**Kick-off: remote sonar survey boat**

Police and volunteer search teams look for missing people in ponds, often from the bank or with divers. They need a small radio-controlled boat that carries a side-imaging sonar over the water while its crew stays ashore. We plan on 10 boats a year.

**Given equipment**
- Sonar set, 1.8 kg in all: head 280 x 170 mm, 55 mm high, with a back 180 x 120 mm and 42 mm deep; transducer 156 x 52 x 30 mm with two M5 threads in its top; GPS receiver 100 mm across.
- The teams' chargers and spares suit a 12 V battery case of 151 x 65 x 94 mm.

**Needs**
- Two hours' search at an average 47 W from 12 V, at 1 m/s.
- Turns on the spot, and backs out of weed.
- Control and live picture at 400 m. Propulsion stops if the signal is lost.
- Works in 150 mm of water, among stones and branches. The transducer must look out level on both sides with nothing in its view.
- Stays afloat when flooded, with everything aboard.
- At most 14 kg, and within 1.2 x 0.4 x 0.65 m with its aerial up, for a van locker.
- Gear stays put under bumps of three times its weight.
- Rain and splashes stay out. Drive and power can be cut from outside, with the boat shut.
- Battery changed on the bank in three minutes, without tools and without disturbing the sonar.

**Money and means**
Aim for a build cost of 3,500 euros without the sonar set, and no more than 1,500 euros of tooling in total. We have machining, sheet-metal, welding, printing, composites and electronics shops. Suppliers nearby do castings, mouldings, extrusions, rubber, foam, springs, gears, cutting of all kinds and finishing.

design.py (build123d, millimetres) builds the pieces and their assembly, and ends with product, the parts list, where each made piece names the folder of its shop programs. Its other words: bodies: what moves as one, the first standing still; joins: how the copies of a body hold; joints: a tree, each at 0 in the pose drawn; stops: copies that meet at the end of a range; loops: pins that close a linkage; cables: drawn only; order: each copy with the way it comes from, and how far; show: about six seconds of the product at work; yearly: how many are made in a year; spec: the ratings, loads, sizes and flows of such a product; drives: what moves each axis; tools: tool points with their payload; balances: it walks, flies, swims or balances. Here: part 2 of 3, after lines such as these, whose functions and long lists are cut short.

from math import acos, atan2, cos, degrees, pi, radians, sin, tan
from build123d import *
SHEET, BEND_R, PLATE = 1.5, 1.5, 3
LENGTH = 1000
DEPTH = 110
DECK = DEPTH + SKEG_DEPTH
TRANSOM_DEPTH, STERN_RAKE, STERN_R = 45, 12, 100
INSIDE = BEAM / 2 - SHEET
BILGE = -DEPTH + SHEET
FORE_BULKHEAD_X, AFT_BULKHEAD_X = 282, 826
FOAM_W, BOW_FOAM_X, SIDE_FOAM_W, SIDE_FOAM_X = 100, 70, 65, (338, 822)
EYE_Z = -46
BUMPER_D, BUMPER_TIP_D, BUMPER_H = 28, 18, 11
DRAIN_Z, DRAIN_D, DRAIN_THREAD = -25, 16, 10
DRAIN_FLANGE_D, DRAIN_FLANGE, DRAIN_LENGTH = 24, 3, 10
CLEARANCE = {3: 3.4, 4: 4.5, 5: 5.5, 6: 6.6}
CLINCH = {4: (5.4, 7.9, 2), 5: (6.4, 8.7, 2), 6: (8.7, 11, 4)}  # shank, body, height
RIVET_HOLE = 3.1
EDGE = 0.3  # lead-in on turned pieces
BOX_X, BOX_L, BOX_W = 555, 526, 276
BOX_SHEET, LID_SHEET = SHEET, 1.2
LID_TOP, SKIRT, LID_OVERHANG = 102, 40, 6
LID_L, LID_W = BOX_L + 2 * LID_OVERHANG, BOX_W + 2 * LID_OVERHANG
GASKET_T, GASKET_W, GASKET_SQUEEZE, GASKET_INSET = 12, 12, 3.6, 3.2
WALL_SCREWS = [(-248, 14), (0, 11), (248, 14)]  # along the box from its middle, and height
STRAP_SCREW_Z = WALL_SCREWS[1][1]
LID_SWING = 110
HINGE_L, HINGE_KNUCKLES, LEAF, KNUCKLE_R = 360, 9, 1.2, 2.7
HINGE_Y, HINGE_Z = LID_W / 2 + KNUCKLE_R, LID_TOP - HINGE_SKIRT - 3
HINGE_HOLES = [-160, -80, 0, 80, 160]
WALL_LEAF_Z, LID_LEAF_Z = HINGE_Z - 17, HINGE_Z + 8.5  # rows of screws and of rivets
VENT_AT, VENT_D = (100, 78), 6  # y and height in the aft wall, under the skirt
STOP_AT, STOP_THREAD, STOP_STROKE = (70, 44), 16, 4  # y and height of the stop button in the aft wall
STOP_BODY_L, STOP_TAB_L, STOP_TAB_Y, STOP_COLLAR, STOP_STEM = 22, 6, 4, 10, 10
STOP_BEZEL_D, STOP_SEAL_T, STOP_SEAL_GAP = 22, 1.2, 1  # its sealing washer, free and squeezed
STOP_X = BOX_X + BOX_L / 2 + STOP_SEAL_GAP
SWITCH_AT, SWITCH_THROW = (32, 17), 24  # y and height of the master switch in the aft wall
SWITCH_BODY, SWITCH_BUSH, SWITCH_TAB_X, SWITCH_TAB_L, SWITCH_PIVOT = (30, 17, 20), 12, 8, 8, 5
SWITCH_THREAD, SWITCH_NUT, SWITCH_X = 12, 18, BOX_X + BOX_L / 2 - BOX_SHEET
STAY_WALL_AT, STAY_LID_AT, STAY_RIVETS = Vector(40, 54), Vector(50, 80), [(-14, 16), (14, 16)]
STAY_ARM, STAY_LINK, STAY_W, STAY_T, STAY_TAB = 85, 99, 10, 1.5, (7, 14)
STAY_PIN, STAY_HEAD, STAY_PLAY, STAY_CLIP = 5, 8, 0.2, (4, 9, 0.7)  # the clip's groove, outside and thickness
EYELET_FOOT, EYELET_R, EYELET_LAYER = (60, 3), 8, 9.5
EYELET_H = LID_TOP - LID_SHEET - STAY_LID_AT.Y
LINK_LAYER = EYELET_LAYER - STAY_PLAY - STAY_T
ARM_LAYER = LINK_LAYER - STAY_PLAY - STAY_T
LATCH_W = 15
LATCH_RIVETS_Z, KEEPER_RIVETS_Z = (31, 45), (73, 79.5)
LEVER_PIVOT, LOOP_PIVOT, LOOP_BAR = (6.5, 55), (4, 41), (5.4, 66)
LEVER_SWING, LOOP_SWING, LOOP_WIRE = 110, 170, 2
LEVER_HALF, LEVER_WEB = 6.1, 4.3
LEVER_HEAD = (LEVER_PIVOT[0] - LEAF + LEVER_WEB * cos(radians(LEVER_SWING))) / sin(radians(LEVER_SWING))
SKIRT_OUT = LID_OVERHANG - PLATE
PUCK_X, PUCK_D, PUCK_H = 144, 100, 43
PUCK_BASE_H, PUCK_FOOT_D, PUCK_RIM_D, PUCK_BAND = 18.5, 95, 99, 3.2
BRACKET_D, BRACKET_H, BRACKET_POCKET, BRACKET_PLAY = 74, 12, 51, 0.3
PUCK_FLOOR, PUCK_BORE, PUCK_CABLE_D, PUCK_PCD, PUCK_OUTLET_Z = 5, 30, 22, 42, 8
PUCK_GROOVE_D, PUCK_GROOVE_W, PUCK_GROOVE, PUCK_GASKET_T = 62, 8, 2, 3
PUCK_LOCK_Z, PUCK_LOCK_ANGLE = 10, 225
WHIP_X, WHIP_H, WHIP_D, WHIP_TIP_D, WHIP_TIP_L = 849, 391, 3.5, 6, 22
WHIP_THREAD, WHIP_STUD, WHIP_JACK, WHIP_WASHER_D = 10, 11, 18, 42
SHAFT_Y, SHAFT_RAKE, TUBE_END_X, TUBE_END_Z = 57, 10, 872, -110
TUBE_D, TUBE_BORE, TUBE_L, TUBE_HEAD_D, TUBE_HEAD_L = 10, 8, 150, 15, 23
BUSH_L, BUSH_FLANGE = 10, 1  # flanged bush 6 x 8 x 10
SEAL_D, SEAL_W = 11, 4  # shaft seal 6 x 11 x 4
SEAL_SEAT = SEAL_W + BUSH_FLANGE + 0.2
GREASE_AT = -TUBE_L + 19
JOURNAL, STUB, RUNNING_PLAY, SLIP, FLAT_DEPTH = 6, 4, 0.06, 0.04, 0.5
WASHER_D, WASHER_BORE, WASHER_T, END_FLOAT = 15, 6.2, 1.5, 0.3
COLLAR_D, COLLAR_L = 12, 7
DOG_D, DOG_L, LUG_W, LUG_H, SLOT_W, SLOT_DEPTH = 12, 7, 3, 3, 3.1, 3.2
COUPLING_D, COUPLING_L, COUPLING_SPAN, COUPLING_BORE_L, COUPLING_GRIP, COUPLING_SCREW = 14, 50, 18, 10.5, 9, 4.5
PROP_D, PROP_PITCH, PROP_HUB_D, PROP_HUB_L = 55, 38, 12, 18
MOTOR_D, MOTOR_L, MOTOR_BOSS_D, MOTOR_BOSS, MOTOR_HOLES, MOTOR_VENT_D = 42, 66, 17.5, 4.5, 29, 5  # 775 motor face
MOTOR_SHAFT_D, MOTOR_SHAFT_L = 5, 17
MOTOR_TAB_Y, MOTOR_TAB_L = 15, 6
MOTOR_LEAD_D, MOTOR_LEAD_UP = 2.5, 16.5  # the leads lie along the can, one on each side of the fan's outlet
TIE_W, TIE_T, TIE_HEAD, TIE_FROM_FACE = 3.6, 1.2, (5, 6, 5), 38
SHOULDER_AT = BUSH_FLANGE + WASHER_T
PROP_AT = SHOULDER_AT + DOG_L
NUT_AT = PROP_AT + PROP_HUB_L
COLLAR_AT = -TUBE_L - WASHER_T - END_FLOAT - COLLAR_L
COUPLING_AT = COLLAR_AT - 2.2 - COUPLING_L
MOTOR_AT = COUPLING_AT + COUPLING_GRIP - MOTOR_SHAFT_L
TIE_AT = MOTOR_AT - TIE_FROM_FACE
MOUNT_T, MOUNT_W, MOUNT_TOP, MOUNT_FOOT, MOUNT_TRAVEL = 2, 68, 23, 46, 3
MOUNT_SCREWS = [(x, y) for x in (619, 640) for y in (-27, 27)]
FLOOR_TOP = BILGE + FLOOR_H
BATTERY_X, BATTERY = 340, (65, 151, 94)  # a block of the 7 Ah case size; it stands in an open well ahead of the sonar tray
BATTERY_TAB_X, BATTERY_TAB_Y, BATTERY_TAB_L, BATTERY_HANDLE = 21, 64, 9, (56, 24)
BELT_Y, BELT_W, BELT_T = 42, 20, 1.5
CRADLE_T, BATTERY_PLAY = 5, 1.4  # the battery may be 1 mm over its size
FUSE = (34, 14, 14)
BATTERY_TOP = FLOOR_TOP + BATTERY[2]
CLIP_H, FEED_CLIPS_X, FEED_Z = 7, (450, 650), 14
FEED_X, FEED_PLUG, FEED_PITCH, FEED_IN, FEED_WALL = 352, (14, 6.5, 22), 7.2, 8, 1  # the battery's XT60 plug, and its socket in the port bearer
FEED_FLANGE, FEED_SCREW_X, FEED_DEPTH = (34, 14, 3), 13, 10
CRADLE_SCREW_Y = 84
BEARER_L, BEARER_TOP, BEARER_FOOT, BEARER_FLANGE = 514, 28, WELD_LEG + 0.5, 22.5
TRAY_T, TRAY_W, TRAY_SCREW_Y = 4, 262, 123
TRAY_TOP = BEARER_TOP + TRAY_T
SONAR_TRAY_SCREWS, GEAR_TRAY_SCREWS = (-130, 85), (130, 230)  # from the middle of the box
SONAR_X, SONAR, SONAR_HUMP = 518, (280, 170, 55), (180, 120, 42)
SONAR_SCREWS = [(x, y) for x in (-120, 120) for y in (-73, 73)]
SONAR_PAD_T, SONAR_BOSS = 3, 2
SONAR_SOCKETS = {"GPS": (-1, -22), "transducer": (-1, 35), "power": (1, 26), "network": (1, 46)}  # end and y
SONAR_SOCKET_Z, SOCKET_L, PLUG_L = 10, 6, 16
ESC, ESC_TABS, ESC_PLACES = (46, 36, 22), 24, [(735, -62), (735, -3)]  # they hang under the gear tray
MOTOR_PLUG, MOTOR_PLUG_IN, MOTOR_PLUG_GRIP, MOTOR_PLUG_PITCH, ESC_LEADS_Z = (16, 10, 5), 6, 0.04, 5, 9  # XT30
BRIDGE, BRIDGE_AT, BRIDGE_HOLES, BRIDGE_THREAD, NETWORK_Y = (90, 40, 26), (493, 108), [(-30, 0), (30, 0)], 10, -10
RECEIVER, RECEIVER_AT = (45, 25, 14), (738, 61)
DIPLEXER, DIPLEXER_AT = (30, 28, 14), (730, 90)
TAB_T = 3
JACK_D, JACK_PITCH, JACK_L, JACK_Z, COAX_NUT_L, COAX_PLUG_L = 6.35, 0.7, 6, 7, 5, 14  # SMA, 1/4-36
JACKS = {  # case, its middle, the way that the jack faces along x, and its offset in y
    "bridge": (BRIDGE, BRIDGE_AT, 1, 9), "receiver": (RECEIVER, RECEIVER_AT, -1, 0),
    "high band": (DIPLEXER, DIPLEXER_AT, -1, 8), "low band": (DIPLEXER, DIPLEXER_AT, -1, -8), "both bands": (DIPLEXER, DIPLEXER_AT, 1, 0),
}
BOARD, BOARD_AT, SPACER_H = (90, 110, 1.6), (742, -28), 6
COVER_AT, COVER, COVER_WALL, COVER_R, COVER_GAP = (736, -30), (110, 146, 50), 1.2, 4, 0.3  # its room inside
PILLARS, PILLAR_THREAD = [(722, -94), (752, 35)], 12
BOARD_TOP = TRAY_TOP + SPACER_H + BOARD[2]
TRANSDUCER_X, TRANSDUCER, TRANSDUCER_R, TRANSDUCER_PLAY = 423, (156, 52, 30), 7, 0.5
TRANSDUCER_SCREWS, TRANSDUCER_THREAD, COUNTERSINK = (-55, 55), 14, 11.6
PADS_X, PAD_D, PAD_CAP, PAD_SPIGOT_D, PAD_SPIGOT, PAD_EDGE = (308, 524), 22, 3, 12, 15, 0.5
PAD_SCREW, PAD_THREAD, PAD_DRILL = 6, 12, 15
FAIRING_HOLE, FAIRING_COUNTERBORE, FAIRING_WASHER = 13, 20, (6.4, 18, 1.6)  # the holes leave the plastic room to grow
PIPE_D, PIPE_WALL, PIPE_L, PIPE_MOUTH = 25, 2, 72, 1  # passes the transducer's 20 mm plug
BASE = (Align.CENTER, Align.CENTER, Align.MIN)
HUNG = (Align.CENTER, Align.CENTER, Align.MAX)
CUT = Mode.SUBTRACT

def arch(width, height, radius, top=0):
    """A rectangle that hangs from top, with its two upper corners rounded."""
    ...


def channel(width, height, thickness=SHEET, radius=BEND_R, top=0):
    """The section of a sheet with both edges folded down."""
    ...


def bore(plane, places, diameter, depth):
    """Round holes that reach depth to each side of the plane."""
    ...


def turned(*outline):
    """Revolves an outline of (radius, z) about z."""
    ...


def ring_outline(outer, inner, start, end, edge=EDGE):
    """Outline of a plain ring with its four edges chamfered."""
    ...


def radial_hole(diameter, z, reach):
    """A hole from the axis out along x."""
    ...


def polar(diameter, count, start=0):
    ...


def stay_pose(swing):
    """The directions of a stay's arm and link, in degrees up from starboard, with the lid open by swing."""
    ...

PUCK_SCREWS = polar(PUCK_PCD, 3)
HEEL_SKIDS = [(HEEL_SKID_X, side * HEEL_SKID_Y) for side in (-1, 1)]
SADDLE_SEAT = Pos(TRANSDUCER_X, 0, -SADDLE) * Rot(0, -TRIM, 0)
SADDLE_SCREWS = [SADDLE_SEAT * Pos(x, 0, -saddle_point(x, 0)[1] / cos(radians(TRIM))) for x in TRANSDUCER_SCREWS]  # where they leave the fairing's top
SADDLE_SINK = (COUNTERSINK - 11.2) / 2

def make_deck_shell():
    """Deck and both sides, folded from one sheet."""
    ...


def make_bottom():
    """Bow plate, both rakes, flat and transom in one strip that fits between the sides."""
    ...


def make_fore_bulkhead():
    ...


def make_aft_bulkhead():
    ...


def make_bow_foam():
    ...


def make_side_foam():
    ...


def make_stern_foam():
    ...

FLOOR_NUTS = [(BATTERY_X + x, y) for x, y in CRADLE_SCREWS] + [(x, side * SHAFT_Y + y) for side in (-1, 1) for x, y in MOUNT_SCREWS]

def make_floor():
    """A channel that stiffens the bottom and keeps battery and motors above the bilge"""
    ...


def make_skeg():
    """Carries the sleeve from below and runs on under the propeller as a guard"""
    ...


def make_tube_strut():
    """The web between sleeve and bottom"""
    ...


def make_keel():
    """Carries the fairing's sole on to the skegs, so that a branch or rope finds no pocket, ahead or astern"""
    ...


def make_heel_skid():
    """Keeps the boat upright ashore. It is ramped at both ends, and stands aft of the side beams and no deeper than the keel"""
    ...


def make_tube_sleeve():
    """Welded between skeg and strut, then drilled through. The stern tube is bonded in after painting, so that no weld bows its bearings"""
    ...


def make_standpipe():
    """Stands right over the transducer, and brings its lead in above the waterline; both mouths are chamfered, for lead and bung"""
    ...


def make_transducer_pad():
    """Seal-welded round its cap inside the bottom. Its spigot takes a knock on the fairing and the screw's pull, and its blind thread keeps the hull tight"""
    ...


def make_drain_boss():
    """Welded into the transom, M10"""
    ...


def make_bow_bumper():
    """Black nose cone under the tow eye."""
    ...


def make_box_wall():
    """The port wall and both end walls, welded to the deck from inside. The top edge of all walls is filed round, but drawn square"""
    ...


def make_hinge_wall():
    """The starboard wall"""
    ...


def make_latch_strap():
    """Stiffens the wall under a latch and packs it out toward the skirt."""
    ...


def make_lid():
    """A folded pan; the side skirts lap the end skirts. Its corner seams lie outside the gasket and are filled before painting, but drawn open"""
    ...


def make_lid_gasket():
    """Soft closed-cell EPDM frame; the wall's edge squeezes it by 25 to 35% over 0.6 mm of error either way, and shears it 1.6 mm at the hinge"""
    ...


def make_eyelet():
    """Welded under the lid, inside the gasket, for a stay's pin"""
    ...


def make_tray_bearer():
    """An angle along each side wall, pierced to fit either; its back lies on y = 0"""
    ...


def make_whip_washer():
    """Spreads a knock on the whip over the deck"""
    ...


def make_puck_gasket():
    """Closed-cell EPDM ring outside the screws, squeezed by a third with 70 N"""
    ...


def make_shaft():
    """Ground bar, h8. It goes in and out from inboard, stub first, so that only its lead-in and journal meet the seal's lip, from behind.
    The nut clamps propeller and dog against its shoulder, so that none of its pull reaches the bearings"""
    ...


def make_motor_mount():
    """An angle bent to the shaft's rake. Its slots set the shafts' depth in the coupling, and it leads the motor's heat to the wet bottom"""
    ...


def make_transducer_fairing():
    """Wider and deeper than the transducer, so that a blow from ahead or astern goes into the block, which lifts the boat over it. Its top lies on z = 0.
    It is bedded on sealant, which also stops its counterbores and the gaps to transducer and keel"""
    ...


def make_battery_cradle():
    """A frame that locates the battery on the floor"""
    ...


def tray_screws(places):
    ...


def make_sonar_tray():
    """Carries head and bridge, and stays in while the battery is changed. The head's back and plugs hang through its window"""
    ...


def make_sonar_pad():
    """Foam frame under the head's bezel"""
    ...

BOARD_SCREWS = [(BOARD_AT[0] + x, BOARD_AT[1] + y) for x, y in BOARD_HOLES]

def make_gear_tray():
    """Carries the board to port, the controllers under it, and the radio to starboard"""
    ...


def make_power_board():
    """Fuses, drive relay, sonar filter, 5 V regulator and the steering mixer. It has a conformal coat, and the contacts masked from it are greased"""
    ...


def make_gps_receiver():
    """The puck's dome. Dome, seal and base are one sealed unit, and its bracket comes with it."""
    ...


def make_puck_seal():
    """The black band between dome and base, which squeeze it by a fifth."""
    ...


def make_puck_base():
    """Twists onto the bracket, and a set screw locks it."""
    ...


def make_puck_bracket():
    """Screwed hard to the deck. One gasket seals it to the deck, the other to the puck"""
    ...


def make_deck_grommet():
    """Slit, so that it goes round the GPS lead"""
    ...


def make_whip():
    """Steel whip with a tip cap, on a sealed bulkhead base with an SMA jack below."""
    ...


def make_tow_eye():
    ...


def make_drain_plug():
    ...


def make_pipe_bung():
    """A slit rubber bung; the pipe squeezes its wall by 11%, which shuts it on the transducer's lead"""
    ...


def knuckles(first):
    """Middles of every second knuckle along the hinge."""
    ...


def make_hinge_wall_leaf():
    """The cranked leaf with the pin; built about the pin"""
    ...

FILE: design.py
def make_hinge_lid_leaf():
    step, r, rivets = HINGE_L / HINGE_KNUCKLES, KNUCKLE_R, LID_LEAF_Z - HINGE_Z
    with BuildPart() as leaf:
        with BuildSketch(Plane.YZ):
            with Locations((-r, r + 0.3)):
                Rectangle(LEAF, rivets + 4.5 - r - 0.3, align=Align.MIN)
        extrude(amount=HINGE_L / 2, both=True)
        for x in knuckles(1):
            with BuildSketch(Plane.YZ.offset(x)):
                Circle(r)
                with Locations((-r, 0)):
                    Rectangle(LEAF, 4, align=Align.MIN)
                Circle(1.6, mode=CUT)
            extrude(amount=step / 2 - 0.2, both=True)
        bore(Plane.XZ.offset(r), [(x, rivets) for x in HINGE_HOLES], RIVET_HOLE, 2 * LEAF)
    return leaf.part


def stay_bar(length, layer):
    """A flat bar with round ends, which turns on a pin at the origin."""
    with BuildSketch(mode=Mode.PRIVATE) as bar:
        with Locations((length / 2, 0)):
            SlotCenterToCenter(length, STAY_W)
        Circle(STAY_PIN / 2 + 0.05, mode=CUT)
    extrude(Plane.XY.offset(layer) * bar.sketch, amount=STAY_T)


def stay_rivet(x, layer):
    """A shouldered rivet through the bar that lies in the layer."""
    with Locations((x, 0, layer - STAY_PLAY)):
        Cylinder(STAY_PIN / 2, STAY_T + 1.5 * STAY_PLAY, align=BASE)
    with Locations((x, 0, layer + STAY_T + STAY_PLAY / 2)):
        Cylinder(STAY_HEAD / 2, 0.8, align=BASE)


def make_stay_plate():
    """Riveted to the wall; its post holds the arm clear of the rivets' heads"""
    with BuildPart() as plate:
        with BuildSketch():
            with Locations((0, STAY_RIVETS[0][1])):
                SlotCenterToCenter(2 * STAY_RIVETS[1][0], 12)
            with Locations((0, STAY_RIVETS[0][1] / 2)):
                SlotCenterToCenter(STAY_RIVETS[0][1] - 6, 18, rotation=90)
            with Locations(*STAY_RIVETS):
                Circle(RIVET_HOLE / 2, mode=CUT)
        extrude(amount=LEAF)
        Cylinder(STAY_W / 2, ARM_LAYER - STAY_PLAY, align=BASE)
        stay_rivet(0, ARM_LAYER)
    return plate.part


def make_fore_stay_arm():
    """Its tab stops the link 10 degrees short of straight, so the stay always folds the same way as the lid is shut"""
    arm, link = stay_pose(LID_SWING)
    with BuildPart() as bar:
        stay_bar(STAY_ARM, ARM_LAYER)
        stay_rivet(STAY_ARM, LINK_LAYER)
        with Locations(Pos(STAY_ARM, 0, ARM_LAYER) * Rot(0, 0, link - arm)):
            with Locations((0, -STAY_W / 2)):
                Box(STAY_TAB[1], STAY_W, STAY_T, align=Align.MIN)
            with Locations((STAY_TAB[0], STAY_W / 2)):
                Box(STAY_TAB[1] - STAY_TAB[0], STAY_T, 2 * STAY_T + STAY_PLAY, align=Align.MIN)
    return bar.part


def make_aft_stay_arm():
    return mirror(make_fore_stay_arm(), Plane.XZ)


def make_stay_link():
    with BuildPart() as link:
        stay_bar(STAY_LINK, LINK_LAYER)
        bore(Plane.XY.offset(LINK_LAYER), [(STAY_LINK, 0)], STAY_PIN + 0.1, 2 * STAY_T)
    return link.part


def make_stay_pin():
    """A grooved clevis pin"""
    r, groove, head, neck = STAY_PIN / 2, STAY_CLIP[0] / 2, EYELET_LAYER + PLATE, LINK_LAYER - STAY_PLAY
    tip = neck - STAY_CLIP[2] - 0.05
    with BuildPart() as pin:
        turned((0, tip - 1.2), (r - EDGE, tip - 1.2), (r, tip - 0.9), (r, tip), (groove, tip), (groove, neck), (r, neck), (r, head), (STAY_HEAD / 2, head), (STAY_HEAD / 2, head + 1.5), (0, head + 1.5))
    return pin.part


def make_vent_patch():
    """Passes air but no water, so that a cooling hull doesn't suck through its seals"""
    with BuildPart() as patch:
        Cylinder(7.5, 0.4, align=BASE)
    return patch.part


# The latch is built with y out from its strap. Its loop pulls inside the lever's pivot, so it stays shut past centre.
def make_latch_base():
    half = LEVER_HALF - LEAF - 0.1
    with BuildPart() as base:
        with BuildSketch(Plane.XZ):
            with Locations((0, 42)):
                RectangleRounded(2 * half, 34, 1)
            with Locations((0, 30)):
                RectangleRounded(LATCH_W - 1, 10, 2)
            with Locations(*[(0, z) for z in LATCH_RIVETS_Z]):
                Circle(RIVET_HOLE / 2, mode=CUT)
        extrude(amount=-LEAF)
        for side in (-1, 1):
            with BuildSketch(Plane.YZ.offset(side * (half - LEAF / 2))):
                with Locations(LEVER_PIVOT):
                    Circle(2.6)
                    Rectangle(LEVER_PIVOT[0], 5.2, align=(Align.MAX, Align.CENTER))
            extrude(amount=LEAF / 2, both=True)
        with Locations((0, *LEVER_PIVOT)):
            Cylinder(1.2, 2 * LEVER_HALF, rotation=(0, 90, 0))
    return base.part


def make_latch_lever():
    out, top = LEVER_PIVOT[0] + LEVER_WEB, LEVER_PIVOT[1] + LEVER_HEAD
    with BuildPart() as lever:
        with BuildSketch(Plane.YZ):
            Polygon((out, top), (LEVER_PIVOT[0] - 1, top - 1), (LEVER_PIVOT[0] - 3, top - 3), (LEAF, 43), (LEAF, 33), (out - LEAF, 32), (out + 1, 28), (out + 1 + LEAF, 28.5), (out, 33), align=None)
            with Locations(LEVER_PIVOT):
                Circle(1.25, mode=CUT)
            with Locations(LOOP_PIVOT):
                Circle(LOOP_WIRE / 2 + 0.05, mode=CUT)
        extrude(amount=LEVER_HALF, both=True)
        with Locations((0, out - LEAF, 45)):
            Box(2 * (LEVER_HALF - LEAF), out, 40, align=(Align.CENTER, Align.MAX, Align.CENTER), mode=CUT)
    return lever.part


def make_latch_loop():
    half = LEVER_HALF + LOOP_WIRE / 2 + 0.2
    with BuildPart() as loop:
        with BuildLine() as wire:
            FilletPolyline((3.5, *LOOP_PIVOT), (half, *LOOP_PIVOT), (half, *LOOP_BAR), (-half, *LOOP_BAR), (-half, *LOOP_PIVOT), (-3.5, *LOOP_PIVOT), radius=1.1)
        with BuildSketch(Plane((3.5, *LOOP_PIVOT), z_dir=(1, 0, 0))):
            Circle(LOOP_WIRE / 2)
        sweep(path=wire.wire())
    return loop.part


def make_latch_keeper():
    (out, z), r = LOOP_BAR, LOOP_WIRE / 2
    with BuildPart() as keeper:
        with BuildSketch(Plane.XZ.offset(-SKIRT_OUT)):
            with Locations((0, 76)):
                RectangleRounded(LATCH_W, 14, 2)
            with Locations(*[(0, h) for h in KEEPER_RIVETS_Z]):
                Circle(RIVET_HOLE / 2, mode=CUT)
        extrude(amount=-LEAF)
        with BuildSketch(Plane.YZ):
            Polygon((SKIRT_OUT, 70), (SKIRT_OUT, z - r - LEAF), (out + r + 0.6, z - r - LEAF), (out + r + 1.6, z - r), (out + r + 1.6, z + 0.8), (out + r + 0.4, z + 0.8),
                    (out + r + 0.4, z - r + 0.4), (out + r, z - r), (SKIRT_OUT + LEAF, z - r), (SKIRT_OUT + LEAF, 70), align=None)
        extrude(amount=4.8, both=True)
    return keeper.part


def make_motor_can():
    """Its face lies on z = 0"""
    with BuildPart() as can:
        Cylinder(MOTOR_D / 2, MOTOR_L, align=HUNG)
        fillet(can.edges().filter_by(GeomType.CIRCLE), 1.5)
        Cylinder(MOTOR_BOSS_D / 2, MOTOR_BOSS, align=BASE)
        with Locations((0, 0, -MOTOR_L)):
            Cylinder(MOTOR_BOSS_D / 2, MOTOR_BOSS, align=HUNG)
            with Locations((0, -MOTOR_TAB_Y), (0, MOTOR_TAB_Y)):
                Box(4.8, 0.8, MOTOR_TAB_L, align=HUNG)
        with Locations((0, 0, -6)):
            Cylinder(MOTOR_D / 2 - 5, MOTOR_L - 10, align=HUNG, mode=CUT)
        Cylinder(MOTOR_SHAFT_D / 2 + 0.02, 3 * MOTOR_L, mode=CUT)
        with Locations(*polar(MOTOR_HOLES, 2, 90)):
            Cylinder(2, 6, align=HUNG, mode=CUT)
        with Locations(*polar(MOTOR_HOLES, 2)):
            Cylinder(MOTOR_VENT_D / 2, 6, align=HUNG, mode=CUT)
        with Locations((0, 0, 12 - MOTOR_L)):
            Box(MOTOR_D + 1, 14, 5, mode=CUT)  # the fan's outlets
    return can.part


def make_motor_armature():
    with BuildPart() as armature:
        with Locations((0, 0, MOTOR_SHAFT_L)):
            Cylinder(MOTOR_SHAFT_D / 2, MOTOR_SHAFT_L + MOTOR_L + MOTOR_BOSS, align=HUNG)
        with Locations((MOTOR_SHAFT_D / 2 - FLAT_DEPTH, 0, MOTOR_SHAFT_L)):
            Box(1, MOTOR_SHAFT_D, 11, align=(Align.MIN, Align.CENTER, Align.MAX), mode=CUT)
        with Locations((0, 0, -6.1)):
            Cylinder(5, MOTOR_L - 10.2, align=HUNG)
        with Locations((0, 0, -10)):
            Cylinder(MOTOR_D / 2 - 5.5, 38, align=HUNG)
    return armature.part


def make_port_propeller():
    """Three left-hand blades of even pitch on a slotted hub"""
    chords = [(0.18, 11), (0.35, 16), (0.55, 20), (0.75, 20), (0.9, 15), (1, 5)]  # share of the radius, chord
    with BuildPart(mode=Mode.PRIVATE) as blade:
        for share, chord in chords:
            r = share * PROP_D / 2
            with BuildSketch(Plane.YZ.offset(r)):
                with Locations((0, PROP_HUB_L / 2 + 1)):
                    Ellipse(chord / 2, 1.3 - 0.9 * share, rotation=-degrees(atan2(PROP_PITCH, 2 * pi * r)))
        loft()
    with BuildPart() as screw:
        Cylinder(PROP_HUB_D / 2, PROP_HUB_L, align=BASE)
        chamfer(screw.edges().sort_by(Axis.Z)[-1], 1.5)
        with PolarLocations(0, 3):
            add(blade.part)
        Cylinder((STUB + SLIP) / 2, PROP_HUB_L, align=BASE, mode=CUT)
        Box(PROP_HUB_D + 1, SLOT_W, SLOT_DEPTH, align=BASE, mode=CUT)
    return screw.part


def make_starboard_propeller():
    return mirror(make_port_propeller(), Plane.XZ)


def make_stern_tube():
    """Comes with its bushes and seal; its head holds the seal and a grease nipple"""
    r, head, inner, seat, neck = TUBE_D / 2, TUBE_HEAD_D / 2, TUBE_BORE / 2, SEAL_D / 2, TUBE_HEAD_L - TUBE_L
    with BuildPart() as tube:
        turned((seat, -TUBE_L), (head, -TUBE_L), (head, neck), (r, neck), (r, -EDGE), (r - EDGE, 0), (inner, 0), (inner, SEAL_SEAT - TUBE_L), (seat, SEAL_SEAT - TUBE_L))
        with Locations(Pos(head - 1, 0, GREASE_AT) * Rot(0, 90, 0)):
            Cylinder(3, 4, align=BASE)
            Cylinder(2, 9, align=BASE)
            with Locations((0, 0, 9)):
                Sphere(3)
        radial_hole(1.5, GREASE_AT, head + 7)
    return tube.part


def make_bush():
    """Polymer, so that shaft and brass propeller touch no metal of the hull"""
    r, flange, inner = TUBE_BORE / 2, TUBE_D / 2, (JOURNAL + RUNNING_PLAY) / 2
    with BuildPart() as bush:
        turned((inner + EDGE, -BUSH_L), (r, -BUSH_L), (r, 0), (flange, 0), (flange, BUSH_FLANGE), (inner + EDGE, BUSH_FLANGE), (inner, BUSH_FLANGE - EDGE), (inner, EDGE - BUSH_L))
    return bush.part


def make_shaft_seal():
    """Its lip is drawn free"""
    r, lip = SEAL_D / 2, JOURNAL / 2
    with BuildPart() as seal:
        turned((lip + 0.6, 0), (r, 0), (r, SEAL_W), (r - 0.8, SEAL_W), (r - 0.8, 1.2), (lip + 1, 1.2), (lip + 0.8, 3.5), (lip + 0.3, 3.5), (lip - 0.15, 2.8), (lip + 0.3, 0.8))
    return seal.part


def make_collar():
    """Takes the astern thrust, and sets the end float"""
    with BuildPart() as collar:
        turned(*ring_outline(COLLAR_D, JOURNAL + SLIP, 0, COLLAR_L))
        radial_hole(3, COLLAR_L / 2, COLLAR_D)
    return collar.part


def make_drive_dog():
    """A hub with an M3 set screw and two driving lugs"""
    with BuildPart() as hub:
        turned(*ring_outline(DOG_D, STUB + SLIP, 0, DOG_L + LUG_H, edge=0.1))
        with BuildSketch(Plane.XY.offset(DOG_L)):
            Rectangle(2 * DOG_D, 2 * DOG_D)
            Rectangle(2 * DOG_D, LUG_W, mode=CUT)
        extrude(amount=LUG_H, mode=CUT)
        radial_hole(3, DOG_L / 2, DOG_D)
    return hub.part


def make_coupling():
    """Two universal joints of 10 degrees each, which take 3 mm of offset; the acetal body insulates the shaft. Drawn straight and as one piece"""
    r, gap = COUPLING_D / 2, 6
    with BuildPart() as coupling:
        Cylinder(r, COUPLING_L, align=BASE)
        chamfer(coupling.edges().filter_by(GeomType.CIRCLE), 0.5)
        for way in (-1, 1):
            with Locations((0, 0, (COUPLING_L + way * COUPLING_SPAN) / 2)):
                with GridLocations(COUPLING_D, COUPLING_D, 2, 2):
                    Box(COUPLING_D - 4, COUPLING_D - 4, gap, mode=CUT)  # between the ears of the forks
        Cylinder((MOTOR_SHAFT_D + SLIP) / 2, COUPLING_BORE_L, align=BASE, mode=CUT)
        with Locations((0, 0, COUPLING_L)):
            Cylinder((JOURNAL + SLIP) / 2, COUPLING_BORE_L, align=HUNG, mode=CUT)
        for z in (COUPLING_SCREW, COUPLING_L - COUPLING_SCREW):
            radial_hole(3, z, COUPLING_D)
    return coupling.part


def make_transducer():
    """Built about the middle of its top, which has two threaded inserts and the lead's outlet"""
    length, width, height = TRANSDUCER
    with BuildPart() as unit:
        with BuildSketch(Plane.XZ):
            add(arch(length, height, TRANSDUCER_R))
        extrude(amount=width / 2, both=True)
        fillet(unit.edges().filter_by(Axis.X).group_by(Axis.Z)[0], 4)
        Cone(7, 5, 5, align=BASE)
        with Locations(*[(x, 0) for x in TRANSDUCER_SCREWS]):
            Cylinder(2.5, TRANSDUCER_THREAD, align=HUNG, mode=CUT)
    return unit.part


def make_sonar_head():
    """Lies screen up on four bosses"""
    with BuildPart() as head:
        with BuildSketch(Plane.XY.offset(SONAR_BOSS)):
            RectangleRounded(*SONAR[:2], 14)
        extrude(amount=SONAR[2] - SONAR_BOSS)
        fillet(head.edges().group_by(Axis.Z)[-1], 6)
        with BuildSketch(Plane.XY.offset(SONAR_BOSS)):
            RectangleRounded(*SONAR_HUMP[:2], 6)
        extrude(amount=-SONAR_HUMP[2] - SONAR_BOSS)
        with Locations((-28, 0, SONAR[2])):
            Box(178, 108, 2, align=HUNG, mode=CUT)  # screen
        with Locations((100, 0, SONAR[2])):
            Cylinder(15, 3, align=BASE)  # cursor pad
            with GridLocations(24, 76, 2, 2), GridLocations(0, 20, 1, 2):
                Cylinder(6.5, 2, align=BASE)  # keys
        with Locations((-28, -68, SONAR[2])):
            Box(26, 3, 8, align=HUNG, mode=CUT)  # card slot
        with Locations(*SONAR_SCREWS):
            Cylinder(5, SONAR_BOSS, align=BASE)
            Cylinder(2, 9, align=BASE, mode=CUT)
        for end, y in SONAR_SOCKETS.values():
            with Locations(Pos(end * SONAR_HUMP[0] / 2, y, SONAR_SOCKET_Z - TRAY_TOP) * Rot(0, end * 90, 0)):
                Cylinder(7, SOCKET_L, align=BASE)
                Cylinder(4.5, SOCKET_L, align=BASE, mode=CUT)
                with Locations((4.2, 0)):
                    Box(1.6, 1.6, SOCKET_L, align=BASE)  # key
    return head.part


def make_sonar_plug():
    """Moulded round its lead"""
    with BuildPart() as plug:
        turned((2.6, -5), (4, -5), (4.5, -4.5), (4.5, 0), (7.5, 0), (7.5, 8), (4, PLUG_L), (2.6, PLUG_L))
        with Locations((4.2, 0)):
            Box(2, 2, 5, align=HUNG, mode=CUT)
    return plug.part


def make_battery():
    """With a webbing handle"""
    span, rise = BATTERY_HANDLE
    with BuildPart() as battery:
        Box(*BATTERY, align=BASE)
        with Locations(*[(way * BATTERY_TAB_X, BATTERY_TAB_Y, BATTERY[2]) for way in (-1, 1)]):
            Box(4.8, 0.8, BATTERY_TAB_L, align=BASE)
        with BuildSketch(Plane.YZ):
            add(channel(span, rise, BELT_T, 12, BATTERY[2] + rise))
        extrude(amount=BELT_W / 2, both=True)
    return battery.part


def feed_plug_body(tight=0):
    """The keyed outline of the battery's plug, which stands on z = 0."""
    with BuildSketch(mode=Mode.PRIVATE) as face:
        Rectangle(FEED_PLUG[0] - tight, FEED_PLUG[1] - tight)
        chamfer(face.vertices().group_by(Axis.X)[0], 1.5)
    return extrude(face.sketch, amount=FEED_PLUG[2], mode=Mode.PRIVATE)


def make_battery_plug():
    with BuildPart() as plug:
        add(feed_plug_body())
        bore(Plane.XY, polar(FEED_PITCH, 2), 3.4, FEED_PLUG[2])
    return plug.part


def make_battery_socket():
    """Its flange lies on the bearer, at z = 0"""
    with BuildPart() as socket:
        with BuildSketch():
            RectangleRounded(*FEED_FLANGE[:2], 3)
        extrude(amount=FEED_FLANGE[2])
        Box(FEED_PLUG[0] + 2 * FEED_WALL, FEED_PLUG[1] + 2 * FEED_WALL, FEED_DEPTH, align=HUNG)
        with Locations((0, 0, FEED_FLANGE[2] - FEED_IN)):
            add(feed_plug_body(MOTOR_PLUG_GRIP), mode=CUT)
        bore(Plane.XY, polar(2 * FEED_SCREW_X, 2), CLEARANCE[3], FEED_FLANGE[2])
    return socket.part


def make_battery_belt():
    """A cinch strap round battery and floor"""
    with BuildPart() as belt:
        with BuildSketch(Plane.XZ):
            with Locations((0, (BATTERY[2] - SHEET) / 2)):
                RectangleRounded(BATTERY[0] + 2 * BELT_T, BATTERY[2] + SHEET + 2 * BELT_T, BELT_T)
                Rectangle(BATTERY[0], BATTERY[2] + SHEET, mode=CUT)
        extrude(amount=BELT_W / 2, both=True)
    return belt.part


def make_battery_fuse():
    """Taped to the battery, in the lead that comes out with it"""
    with BuildPart() as holder:
        Box(*FUSE, align=BASE)
        with Locations((0, 0, FUSE[2])):
            Box(20, 10, 8, align=BASE)  # cap over the fuse
        fillet(holder.edges().filter_by(Axis.X).group_by(Axis.Z)[-1], 3)
    return holder.part


def make_cable_clip():
    with BuildPart() as clip:
        Box(16, 16, 2.2, align=BASE)
        with Locations((0, 0, CLIP_H)):
            Cylinder(5.2, 6, rotation=(0, 90, 0))
            Cylinder(3.7, 6, rotation=(0, 90, 0), mode=CUT)
    return clip.part


def make_cable_tie():
    """Holds both leads on a motor's can, so that they can't sag onto its coupling"""
    with BuildPart() as tie:
        with BuildSketch():
            for grow, mode in ((TIE_T, Mode.ADD), (0, CUT)):
                Circle(MOTOR_D / 2 + grow, mode=mode)
                for way in (-1, 1):
                    SlotCenterPoint((0, 0), (MOTOR_LEAD_UP, way * MOTOR_TAB_Y), MOTOR_LEAD_D + 2 * grow, mode=mode)
        extrude(amount=TIE_W / 2, both=True)
        with Locations((MOTOR_D / 2 + TIE_T / 2, 0)):
            Box(*TIE_HEAD, align=(Align.MIN, Align.CENTER, Align.CENTER))
    return tie.part

def cased_unit(size, tabs=None):
    """A closed case, with a screw tab on each side if it has them."""
    with BuildSketch(mode=Mode.PRIVATE) as plan:
        RectangleRounded(*size[:2], 3)
    extrude(plan.sketch, amount=size[2])
    if tabs:
        with BuildSketch(mode=Mode.PRIVATE) as ears:
            SlotCenterToCenter(2 * tabs, 9, rotation=90)
            with Locations((0, -tabs), (0, tabs)):
                Circle(CLEARANCE[3] / 2, mode=CUT)
        extrude(ears.sketch, amount=TAB_T)


def coax_jack(name):
    """An SMA jack on one end of a case."""
    size, _, way, y = JACKS[name]
    with Locations(Pos(way * size[0] / 2, y, JACK_Z) * Rot(0, way * 90, 0)):
        Cylinder(JACK_D / 2, JACK_L, align=BASE)


def jack_end(name, beyond=0):
    """The tip of a jack, or a point on its axis."""
    size, (x, y), way, aside = JACKS[name]
    return x + way * (size[0] / 2 + JACK_L + beyond), y + aside, TRAY_TOP + JACK_Z


def make_coax_plug():
    """Crimped on its lead; the jack's tip lies on z = 0"""
    with BuildPart() as plug:
        with BuildSketch(Plane.XY.offset(-COAX_NUT_L)):
            RegularPolygon(4, 6, major_radius=False)
        extrude(amount=COAX_NUT_L + 3)
        Cylinder(2.3, COAX_PLUG_L, align=BASE)
        Cylinder(1.3, COAX_PLUG_L, align=BASE, mode=CUT)
        Cylinder(JACK_D / 2, COAX_NUT_L, align=HUNG, mode=CUT)
    return plug.part


def motor_plug_body(tight=0):
    """The keyed outline of a motor plug, which points along x to the origin."""
    with BuildSketch(mode=Mode.PRIVATE) as face:
        Rectangle(MOTOR_PLUG[1] - tight, MOTOR_PLUG[2] - tight)
        chamfer(face.vertices().group_by(Axis.X)[0], 1)
    return extrude(Plane.YZ * face.sketch, amount=MOTOR_PLUG[0], dir=(-1, 0, 0), mode=Mode.PRIVATE)


def make_motor_plug():
    with BuildPart() as plug:
        add(motor_plug_body())
        bore(Plane.YZ, polar(MOTOR_PLUG_PITCH, 2), 2.6, MOTOR_PLUG[0])
    return plug.part


def make_speed_controller():
    with BuildPart() as unit:
        cased_unit(ESC, ESC_TABS)
        with Locations((0, 0, ESC[2])), GridLocations(0, 5, 1, 6):
            Box(ESC[0], 2.5, 5, align=HUNG, mode=CUT)  # cooling fins
        with Locations((MOTOR_PLUG_IN - ESC[0] / 2, 0, ESC_LEADS_Z)):
            add(motor_plug_body(MOTOR_PLUG_GRIP), mode=CUT)
    return unit.part


def make_bridge():
    with BuildPart() as unit:
        cased_unit(BRIDGE)
        coax_jack("bridge")
        with Locations((BRIDGE[0] / 2, NETWORK_Y, BRIDGE[2] / 2)):
            Box(8, 14, 12)  # RJ45 socket
        with Locations(*BRIDGE_HOLES):
            Cylinder(1.5, BRIDGE_THREAD, align=BASE, mode=CUT)
    return unit.part


def make_cover_pillar():
    with BuildPart() as pillar:
        with BuildSketch():
            RegularPolygon(4, 6, major_radius=False)
        extrude(amount=COVER[2])
        for z in (0, COVER[2]):
            bore(Plane.XY.offset(z), [(0, 0)], 4, PILLAR_THREAD)
    return pillar.part


def make_receiver():
    with BuildPart() as unit:
        cased_unit(RECEIVER)
        coax_jack("receiver")
        with Locations((12, 0, RECEIVER[2])):
            Box(9, 17, 4, align=BASE)  # channel plugs
    return unit.part


def make_diplexer():
    """Lets receiver and bridge share the one whip"""
    with BuildPart() as unit:
        cased_unit(DIPLEXER)
        for band in ("high band", "low band", "both bands"):
            coax_jack(band)
    return unit.part


def make_switch_body():
    """Its shoulder bears inside the aft wall, on z = 0, so that the boat is switched with its lid shut"""
    with BuildPart() as body:
        Box(*SWITCH_BODY, align=HUNG)
        Cylinder(SWITCH_THREAD / 2, SWITCH_BUSH, align=BASE)
        with Locations(*[(way * SWITCH_TAB_X, 0, -SWITCH_BODY[2]) for way in (-1, 1)]):
            Box(0.8, 6.3, SWITCH_TAB_L, align=HUNG)
        with Locations((0, 0, SWITCH_PIVOT)):
            Sphere(3.55, mode=CUT)
            for way in (-1, 1):
                with Locations(Rot(0, way * SWITCH_THROW / 2, 0)):
                    Box(4, 4.1, SWITCH_BUSH, align=BASE, mode=CUT)
    return body.part


def make_switch_toggle():
    with BuildPart() as toggle:
        Sphere(3.5)
        turned((0, 0), (2, 0), (2, 9), (3, 23), (2, 25), (0, 25))
    return toggle.part


def make_stop_switch():
    """Its bezel bears on a sealing washer outside the wall, at z = 0"""
    r, stem = STOP_THREAD / 2, STOP_STEM / 2 + 0.05
    with BuildPart() as body:
        turned((0, -STOP_BODY_L), (r - 0.7, -STOP_BODY_L), (r - 0.7, -10), (r, -10), (r, 0), (STOP_BEZEL_D / 2, 0), (STOP_BEZEL_D / 2, 2), (r + 1, 4), (r + 1, STOP_COLLAR),
               (stem, STOP_COLLAR), (stem, -STOP_STROKE), (0, -STOP_STROKE))
        with Locations(*[(0, way * STOP_TAB_Y, -STOP_BODY_L) for way in (-1, 1)]):
            Box(2.8, 0.8, STOP_TAB_L, align=HUNG)
    return body.part


def make_stop_button():
    """The mushroom latches when it is pushed in"""
    stem, under = STOP_STEM / 2, STOP_COLLAR + STOP_STROKE
    with BuildPart() as button:
        turned((0, 0), (stem, 0), (stem, under), (14.5, under), (14.5, under + 8), (0, under + 8))
        fillet(button.edges().sort_by(Axis.Z)[-1], 5)
    return button.part


def make_thumb_screw():
    """Its knurl and the ferrule that keeps it in the tray are not drawn"""
    with BuildPart() as screw:
        turned((0, -10), (1.6, -10), (2, -9.5), (2, 0), (4, 0), (4, 6), (6, 6), (6, 11.5), (5.5, 12), (0, 12))
    return screw.part


def make_charge_socket():
    with BuildPart() as socket:
        turned((0, -13), (3.25, -13), (3.25, -8), (4, -8), (4, 0), (5, 0), (5, 2), (2.85, 2), (2.85, -7), (1, -7), (1, 1), (0, 1))
    return socket.part


# ---------------------------------------------------------------- Standard parts
def hex_socket(across, top, depth):
    with BuildSketch(mode=Mode.PRIVATE) as key:
        RegularPolygon(across / 2, 6, major_radius=False)
    extrude(Plane.XY.offset(top) * key.sketch, amount=-depth, mode=CUT)


def make_button_screw(d, length):
    head, height, rim, crown = 1.9 * d, 0.55 * d, 0.08 * d, 0.4 * d
    with BuildPart() as screw:
        with BuildSketch(Plane.XZ):
            with BuildLine():
                Polyline((crown, height), (0, height), (0, -length), (0.39 * d, -length), (d / 2, 0.12 * d - length), (d / 2, 0), (head / 2, 0), (head / 2, rim))
                RadiusArc((head / 2, rim), (crown, height), -0.55 * head)
            make_face()
        revolve(axis=Axis.Z)
        hex_socket(d / 2 + 0.5, height, 0.33 * d)
    return screw.part


def make_countersunk_screw(d, length):
    with BuildPart() as screw:
        turned((0, -length), (0.4 * d, -length), (d / 2, 0.1 * d - length), (d / 2, -0.62 * d), (1.12 * d, 0), (0, 0))
        hex_socket(d / 2 + 0.5, 0, 0.38 * d)
    return screw.part


def make_e_clip(groove, outer, height):
    with BuildPart() as clip:
        Cylinder(outer / 2, height, align=BASE)
        Cylinder(groove / 2, height, align=BASE, mode=CUT)
        Box(outer, 0.84 * groove, height, align=(Align.MIN, Align.CENTER, Align.MIN), mode=CUT)
    return clip.part


def make_set_screw(d, length):
    with BuildPart() as screw:
        turned((0, -length), (0.39 * d, -length), (d / 2, 0.12 * d - length), (d / 2, 0), (0, 0))
        hex_socket(d / 2, 0, 0.39 * length)
    return screw.part


def make_nut(d, across, height, overall=None):
    with BuildPart() as nut:
        with BuildSketch():
            RegularPolygon(across / 2, 6, major_radius=False)
        extrude(amount=height)
        if overall:
            Cylinder(0.47 * across, overall, align=BASE)
        Cylinder(d / 2, overall or height, align=BASE, mode=CUT)
    return nut.part


def make_washer(hole, outer, height):
    with BuildPart() as washer:
        Cylinder(outer / 2, height, align=BASE)
        Cylinder(hole / 2, height, align=BASE, mode=CUT)
    return washer.part


def make_clinch_nut(d):
    shank, body, height = CLINCH[d]
    with BuildPart() as nut:
        turned((d / 2, -0.9), (shank / 2, -0.9), (shank / 2, 0), (body / 2, 0), (body / 2, height), (d / 2, height))
    return nut.part


def make_rivet(grip):
    with BuildPart() as rivet:
        with BuildSketch(Plane.XZ):
            with BuildLine():
                Polyline((2.62, 0), (1.5, 0), (1.5, -grip), (2.62, -grip))
                RadiusArc((2.62, -grip), (0, -grip - 1.8), 2.8)
                Line((0, -grip - 1.8), (0, 1.8))
                RadiusArc((0, 1.8), (2.62, 0), 2.8)
            make_face()
        revolve(axis=Axis.Z)
    return rivet.part


# ---------------------------------------------------------------- Places
def at(x, y, z):
    """A point on the boat, its height taken from the deck."""
    return [x, y, z + DECK]


def place(x=0, y=0, z=0):
    return Location(at(x, y, z))


AFT = (cos(radians(SHAFT_RAKE)), 0, -sin(radians(SHAFT_RAKE)))
FORWARD = tuple(-v for v in AFT)
SHAFT_UP = (-AFT[2], 0, AFT[0])
UP, DOWN, BOW, STERN, PORT, STARBOARD = (0, 0, 1), (0, 0, -1), (-1, 0, 0), (1, 0, 0), (0, -1, 0), (0, 1, 0)
SIDES = (-1, 1)
OFF_RAKE = (sin(radians(STERN_RAKE)), 0, -cos(radians(STERN_RAKE)))
FLIP, ENDWISE, UPRIGHT = Rot(180, 0, 0), Rot(0, 90, 0), Rot(90, 0, 0)
SHAFTS = [Plane(at(TUBE_END_X, side * SHAFT_Y, TUBE_END_Z), SHAFT_UP, AFT).location for side in SIDES]
LATCHES = [place(BOX_X, -BOX_W / 2 - PLATE) * Rot(0, 0, 180), place(BOX_X - BOX_L / 2 - PLATE) * Rot(0, 0, 90)]
BEARERS = [place(BOX_X, side * (BOX_W / 2 - BOX_SHEET)) * Rot(0, 0, 90 + 90 * side) for side in SIDES]
OUTWARD = Rot(-90, 0, 0)
SWITCH_PLACE = place(SWITCH_X, *SWITCH_AT) * Plane.YZ.location
STAY_ARM_WAY, STAY_LINK_WAY = stay_pose(0)
STAY_KNEE = STAY_WALL_AT + Vector(STAY_ARM, 0).rotate(Axis.Z, STAY_ARM_WAY)
BASE_GRIP, WALL_GRIP, KEEPER_GRIP = LEAF + PLATE + BOX_SHEET, LEAF + BOX_SHEET, LEAF + LID_SHEET


def on_end_wall(end, point, way=0):
    """A place inside the fore or aft wall, with z into the box and x turned up from starboard by way."""
    return Plane(at(BOX_X + end * (BOX_L / 2 - BOX_SHEET), point.X, point.Y), (0, cos(radians(way)), sin(radians(way))), (-end, 0, 0)).location


if __name__ == "__main__":
    screw_m4, rivet, nut_m3, clip = make_button_screw(4, 10), make_rivet(KEEPER_GRIP), make_nut(3, 5.5, 2.4, 4), make_cable_clip()
    screw_m4_long, screw_m3, screw_m3_long, screw_m4_short = make_button_screw(4, 12), make_button_screw(3, 12), make_button_screw(3, 16), make_button_screw(4, 6)
    clinch_m4, clinch_m5, wall_screw, long_rivet = make_clinch_nut(4), make_clinch_nut(5), make_button_screw(5, 10), make_rivet(BASE_GRIP)
    skeg, pad, strut, tube, bush, seal = make_skeg(), make_transducer_pad(), make_tube_strut(), make_stern_tube(), make_bush(), make_shaft_seal()
    heel_skid, sleeve, bow_foam, side_foam, stern_foam = make_heel_skid(), make_tube_sleeve(), make_bow_foam(), make_side_foam(), make_stern_foam()
    shaft, thrust_washer, collar, drive_dog, coupling = make_shaft(), make_washer(WASHER_BORE, WASHER_D, WASHER_T), make_collar(), make_drive_dog(), make_coupling()
    set_screw, prop_nut, thumb_screw, coax_plug, motor_plug = make_set_screw(3, 4), make_nut(4, 7, 3.2, 5), make_thumb_screw(), make_coax_plug(), make_motor_plug()
    mount, can, armature, cable_tie = make_motor_mount(), make_motor_can(), make_motor_armature(), make_cable_tie()
    strap, bearer, belt, controller, plug = make_latch_strap(), make_tray_bearer(), make_battery_belt(), make_speed_controller(), make_sonar_plug()
    latch_base, lever, loop, keeper = make_latch_base(), make_latch_lever(), make_latch_loop(), make_latch_keeper()
    eyelet, wall_rivet, puck_gasket, spacer, pillar = make_eyelet(), make_rivet(WALL_GRIP), make_puck_gasket(), make_washer(3.2, 6, SPACER_H), make_cover_pillar()
    stay_plate, stay_link, stay_pin, stay_clip = make_stay_plate(), make_stay_link(), make_stay_pin(), make_e_clip(*STAY_CLIP)
    transducer_screw, fairing_screw, fairing_washer = make_countersunk_screw(5, 20), make_button_screw(PAD_SCREW, 12), make_washer(*FAIRING_WASHER)
    keel_line, puck, hinge = place(z=-DEPTH), place(PUCK_X), place(BOX_X, HINGE_Y, HINGE_Z)
    feed, stop = place(FEED_X, -TRAY_SCREW_Y, BEARER_TOP), place(STOP_X, *STOP_AT) * ENDWISE
    set_screw_stations = [(SHOULDER_AT + DOG_L / 2, STUB), (COLLAR_AT + COLLAR_L / 2, JOURNAL), (COUPLING_AT + COUPLING_L - COUPLING_SCREW, JOURNAL), (COUPLING_AT + COUPLING_SCREW, MOTOR_SHAFT_D)]
    assembly = Compound(children=[
        place() * make_bottom(),  # Bottom-1
        place() * make_deck_shell(),  # Deck shell-1
        place(FORE_BULKHEAD_X, 0, -SHEET) * Plane.YZ.location * make_fore_bulkhead(),  # Fore bulkhead-1
        place(AFT_BULKHEAD_X, 0, -SHEET) * Plane.YZ.location * make_aft_bulkhead(),  # Aft bulkhead-1
        place(z=FLOOR_TOP) * make_floor(),  # Floor-1
        *[place(x, y, FLOOR_TOP - SHEET) * FLIP * clinch_m4 for x, y in FLOOR_NUTS],  # Clinch nut M4
        *[puck * Pos(x, y, -SHEET) * FLIP * clinch_m4 for x, y in PUCK_SCREWS],  # Clinch nut M4
        *[place(BOX_X + x, side * TRAY_SCREW_Y, BEARER_TOP - SHEET) * FLIP * clinch_m4 for side in SIDES for x in SONAR_TRAY_SCREWS + GEAR_TRAY_SCREWS],  # Clinch nut M4
        *[place(BOX_X + x, BOX_W / 2 - BOX_SHEET, WALL_LEAF_Z) * UPRIGHT * clinch_m4 for x in HINGE_HOLES],  # Clinch nut M4
        *[b * Pos(x, SHEET, z) * OUTWARD * clinch_m5 for b in BEARERS for x, z in WALL_SCREWS],  # Clinch nut M5
        place(SHEET, 0, EYE_Z) * ENDWISE * make_clinch_nut(6),  # Clinch nut M6-1
        *[place(y=side * SHAFT_Y + PLATE / 2) * UPRIGHT * skeg for side in SIDES],  # Skeg
        *[place(y=side * SHAFT_Y + PLATE / 2) * UPRIGHT * strut for side in SIDES],  # Tube strut
        *[s * sleeve for s in SHAFTS],  # Tube sleeve
        place(y=PLATE / 2) * UPRIGHT * make_keel(),  # Keel-1
        *[place(x, y + PLATE / 2, -DEPTH - 1) * UPRIGHT * heel_skid for x, y in HEEL_SKIDS],  # Heel skid
        place(TRANSDUCER_X, 0, -DEPTH) * make_standpipe(),  # Standpipe-1
        place(TRANSDUCER_X, 0, PIPE_L - DEPTH) * make_pipe_bung(),  # Pipe bung-1
        *[place(x, 0, BILGE) * pad for x in PADS_X],  # Transducer pad
        place(LENGTH, 0, DRAIN_Z) * ENDWISE * make_drain_boss(),  # Drain boss-1
        place(LENGTH + DRAIN_FLANGE, 0, DRAIN_Z) * ENDWISE * make_drain_plug(),  # Drain plug-1
        place(0, 0, EYE_Z) * Rot(0, -90, 0) * make_bow_bumper(),  # Bow bumper-1
        place(-BUMPER_H, 0, EYE_Z) * Rot(0, -90, 0) * make_tow_eye(),  # Tow eye-1
        *[place(y=y) * UPRIGHT * bow_foam for y in (FOAM_W - INSIDE, INSIDE)],  # Bow foam
        *[place(y=y) * UPRIGHT * side_foam for y in (SIDE_FOAM_W - INSIDE, INSIDE)],  # Side foam
        *[place(y=y) * UPRIGHT * stern_foam for y in (FOAM_W - INSIDE, INSIDE)],  # Stern foam
        place(BOX_X) * make_box_wall(),  # Box wall-1
        place(BOX_X, BOX_W / 2) * UPRIGHT * make_hinge_wall(),  # Hinge wall-1
        *[latch * UPRIGHT * strap for latch in LATCHES],  # Latch strap
        *[b * bearer for b in BEARERS],  # Tray bearer
        *[b * Pos(x, -BOX_SHEET - PLATE * (b is BEARERS[0] and x == 0), z) * UPRIGHT * wall_screw for b in BEARERS for x, z in WALL_SCREWS],  # Wall screw
        LATCHES[1] * Pos(0, 0, STRAP_SCREW_Z) * OUTWARD * wall_screw,  # Wall screw-7
        LATCHES[1] * Pos(0, -PLATE - BOX_SHEET, STRAP_SCREW_Z) * UPRIGHT * make_nut(5, 8, 4.7),  # Strap nut-1
        place(BOX_X) * make_lid(),  # Lid-1
        place(BOX_X, 0, LID_TOP - LID_SHEET - GASKET_T) * make_lid_gasket(),  # Lid gasket-1
        *[on_end_wall(end, STAY_LID_AT, 90 - 90 * end) * Pos(0, -EYELET_H, EYELET_LAYER) * eyelet for end in SIDES],  # Eyelet
        *[on_end_wall(end, STAY_WALL_AT, 90 + 90 * end) * stay_plate for end in SIDES],  # Stay plate
        on_end_wall(-1, STAY_WALL_AT, STAY_ARM_WAY) * make_fore_stay_arm(),  # Fore stay arm-1
        on_end_wall(1, STAY_WALL_AT, STAY_ARM_WAY) * make_aft_stay_arm(),  # Aft stay arm-1
        *[on_end_wall(end, STAY_KNEE, STAY_LINK_WAY) * stay_link for end in SIDES],  # Stay link
        *[on_end_wall(end, STAY_LID_AT) * stay_pin for end in SIDES],  # Stay pin
        *[on_end_wall(end, STAY_LID_AT, 180) * Pos(0, 0, LINK_LAYER - STAY_PLAY - STAY_CLIP[2]) * stay_clip for end in SIDES],  # Stay clip
        *[on_end_wall(end, STAY_WALL_AT + Vector(rivet_at)) * Pos(0, 0, LEAF) * wall_rivet for end in SIDES for rivet_at in STAY_RIVETS],  # Wall rivet
        place(BOX_X + BOX_L / 2 - BOX_SHEET, *VENT_AT) * Rot(0, -90, 0) * make_vent_patch(),  # Vent patch-1
        stop * make_stop_switch(),  # Stop switch-1
        stop * make_stop_button(),  # Stop button-1
        stop * Pos(0, 0, -(STOP_SEAL_GAP + STOP_SEAL_T) / 2) * make_washer(STOP_THREAD, STOP_BEZEL_D, STOP_SEAL_T),  # Stop seal-1
        stop * Pos(0, 0, -STOP_SEAL_GAP - BOX_SHEET) * FLIP * make_nut(STOP_THREAD, 19, 4),  # Stop nut-1
        hinge * make_hinge_wall_leaf(),  # Hinge wall leaf-1
        hinge * make_hinge_lid_leaf(),  # Hinge lid leaf-1
        *[place(BOX_X + x, BOX_W / 2 + LEAF, WALL_LEAF_Z) * OUTWARD * screw_m4_short for x in HINGE_HOLES],  # Hinge screw
        *[place(BOX_X + x, LID_W / 2 + LEAF, LID_LEAF_Z) * OUTWARD * rivet for x in HINGE_HOLES],  # Rivet
        *[latch * Pos(0, SKIRT_OUT + LEAF, z) * OUTWARD * rivet for latch in LATCHES for z in KEEPER_RIVETS_Z],  # Rivet
        *[latch * Pos(0, LEAF, z) * OUTWARD * long_rivet for latch in LATCHES for z in LATCH_RIVETS_Z],  # Long rivet
        *[latch * latch_base for latch in LATCHES],  # Latch base
        *[latch * lever for latch in LATCHES],  # Latch lever
        *[latch * loop for latch in LATCHES],  # Latch loop
        *[latch * keeper for latch in LATCHES],  # Latch keeper
        *[puck * Pos(0, 0, z) * puck_gasket for z in (0, BRACKET_H - PUCK_GROOVE)],  # Puck gasket
        puck * make_puck_bracket(),  # Puck bracket-1
        puck * make_puck_base(),  # Puck base-1
        puck * make_deck_grommet(),  # Deck grommet-1
        puck * Pos(0, 0, PUCK_BASE_H + PUCK_BAND / 2) * make_puck_seal(),  # Puck seal-1
        puck * make_gps_receiver(),  # GPS receiver-1
        puck * Rot(0, 0, PUCK_LOCK_ANGLE) * Pos(BRACKET_D / 2 + 10, 0, PUCK_LOCK_Z) * ENDWISE * make_set_screw(4, 10),  # Puck lock screw-1
        place(WHIP_X) * make_whip(),  # Whip-1
        place(WHIP_X, 0, -SHEET - PLATE) * make_whip_washer(),  # Whip washer-1
        place(WHIP_X, 0, -SHEET - PLATE) * FLIP * make_nut(WHIP_THREAD, 16, 5),  # Whip nut-1
        *[s * tube for s in SHAFTS],  # Stern tube
        *[s * seat * bush for s in SHAFTS for seat in (Pos(0, 0, 0), Pos(0, 0, SEAL_SEAT - TUBE_L) * FLIP)],  # Bush
        *[s * Pos(0, 0, 0.2 - TUBE_L) * seal for s in SHAFTS],  # Shaft seal
        *[s * shaft for s in SHAFTS],  # Shaft
        *[s * Pos(0, 0, z) * thrust_washer for s in SHAFTS for z in (BUSH_FLANGE, -TUBE_L - WASHER_T)],  # Thrust washer
        *[s * Pos(0, 0, COLLAR_AT) * collar for s in SHAFTS],  # Collar
        *[s * Pos(0, 0, SHOULDER_AT) * drive_dog for s in SHAFTS],  # Drive dog
        *[s * Pos(0, 0, COUPLING_AT) * coupling for s in SHAFTS],  # Coupling
        *[s * Pos(d / 2 - FLAT_DEPTH + 4, 0, z) * ENDWISE * set_screw for s in SHAFTS for z, d in set_screw_stations],  # Set screw
        SHAFTS[0] * Pos(0, 0, PROP_AT) * make_port_propeller(),  # Port propeller-1
        SHAFTS[1] * Pos(0, 0, PROP_AT) * make_starboard_propeller(),  # Starboard propeller-1
        *[s * Pos(0, 0, NUT_AT) * prop_nut for s in SHAFTS],  # Propeller nut
        *[place(y=side * SHAFT_Y) * mount for side in SIDES],  # Motor mount
        *[s * Pos(0, 0, MOTOR_AT) * can for s in SHAFTS],  # Motor can
        *[s * Pos(0, 0, MOTOR_AT) * armature for s in SHAFTS],  # Motor armature
        *[s * Pos(0, 0, TIE_AT) * cable_tie for s in SHAFTS],  # Cable tie
        *[s * Pos(x, y, MOTOR_AT + MOUNT_T) * screw_m4_short for s in SHAFTS for x, y in polar(MOTOR_HOLES, 2, 90)],  # Motor screw
        *[place(x, side * SHAFT_Y + y, FLOOR_TOP + MOUNT_T) * screw_m4 for side in SIDES for x, y in MOUNT_SCREWS],  # Screw M4
        *[puck * Pos(x, y, PUCK_FLOOR) * screw_m4 for x, y in PUCK_SCREWS],  # Screw M4
        *[place(x, y, FLOOR_TOP + CRADLE_T) * screw_m4 for x, y in FLOOR_NUTS[:4]],  # Screw M4
        *[place(x, y, BEARER_TOP) * FLIP * screw_m4 for x, y in PILLARS],  # Screw M4
        *[place(x, y, TRAY_TOP) * thumb_screw for x, y in tray_screws(SONAR_TRAY_SCREWS + GEAR_TRAY_SCREWS)],  # Thumb screw
        *[place(x, y, TRAY_TOP + COVER[2] + COVER_WALL) * thumb_screw for x, y in PILLARS],  # Thumb screw
        *[place(SONAR_X + x, y, BEARER_TOP) * FLIP * screw_m4_long for x, y in SONAR_SCREWS],  # Sonar screw
        keel_line * make_transducer_fairing(),  # Transducer fairing-1
        keel_line * SADDLE_SEAT * make_transducer(),  # Transducer-1
        *[keel_line * seat * Pos(0, 0, -SADDLE_SINK) * transducer_screw for seat in SADDLE_SCREWS],  # Transducer screw
        *[keel_line * Pos(x, 0, -PAD_SPIGOT) * FLIP * fairing_washer for x in PADS_X],  # Fairing washer
        *[keel_line * Pos(x, 0, -PAD_SPIGOT - FAIRING_WASHER[2]) * FLIP * fairing_screw for x in PADS_X],  # Fairing screw
        place(BATTERY_X, 0, FLOOR_TOP) * make_battery_cradle(),  # Battery cradle-1
        place(BATTERY_X, 0, FLOOR_TOP) * make_battery(),  # Battery-1
        *[place(BATTERY_X, side * BELT_Y, FLOOR_TOP) * belt for side in SIDES],  # Battery strap
        place(BATTERY_X + BATTERY_TAB_X, 0, BATTERY_TOP) * Rot(0, 0, 90) * make_battery_fuse(),  # Battery fuse-1
        feed * make_battery_socket(),  # Battery socket-1
        feed * Pos(0, 0, FEED_FLANGE[2] - FEED_IN) * make_battery_plug(),  # Battery plug-1
        place(BATTERY_X, -CRADLE_SCREW_Y, FLOOR_TOP + CRADLE_T) * clip,  # Cable clip-1
        *[BEARERS[0] * Pos(x - BOX_X, SHEET, FEED_Z) * OUTWARD * clip for x in FEED_CLIPS_X],  # Cable clip
        place(z=BEARER_TOP) * make_sonar_tray(),  # Sonar tray-1
        place(SONAR_X, 0, TRAY_TOP) * make_sonar_pad(),  # Sonar pad-1
        place(SONAR_X, 0, TRAY_TOP) * make_sonar_head(),  # Sonar head-1
        *[place(SONAR_X + end * (SONAR_HUMP[0] / 2 + SOCKET_L), y, SONAR_SOCKET_Z) * Rot(0, end * 90, 0) * plug for end, y in SONAR_SOCKETS.values()],  # Sonar plug
        place(z=BEARER_TOP) * make_gear_tray(),  # Gear tray-1
        *[place(x, y, BEARER_TOP) * FLIP * controller for x, y in ESC_PLACES],  # Speed controller
        place(*BRIDGE_AT, TRAY_TOP) * make_bridge(),  # Wireless bridge-1
        place(*RECEIVER_AT, TRAY_TOP) * make_receiver(),  # Receiver-1
        place(*DIPLEXER_AT, TRAY_TOP) * make_diplexer(),  # Diplexer-1
        *[place(*jack_end(name)) * Rot(0, way * 90, 0) * coax_plug for name, (_, _, way, _) in JACKS.items()],  # Coax plug
        place(WHIP_X, 0, -WHIP_JACK) * FLIP * coax_plug,  # Coax plug-6
        *[place(x - ESC[0] / 2 + MOTOR_PLUG_IN, y, BEARER_TOP - ESC_LEADS_Z) * FLIP * motor_plug for x, y in ESC_PLACES],  # Motor plug

        place(*BOARD_AT, TRAY_TOP + SPACER_H) * make_power_board(),  # Power board-1
        *[place(x, y, TRAY_TOP) * spacer for x, y in BOARD_SCREWS],  # Board spacer
        *[place(x, y, BOARD_TOP) * screw_m3_long for x, y in BOARD_SCREWS],  # Board screw
        *[place(x, y, TRAY_TOP) * pillar for x, y in PILLARS],  # Cover pillar
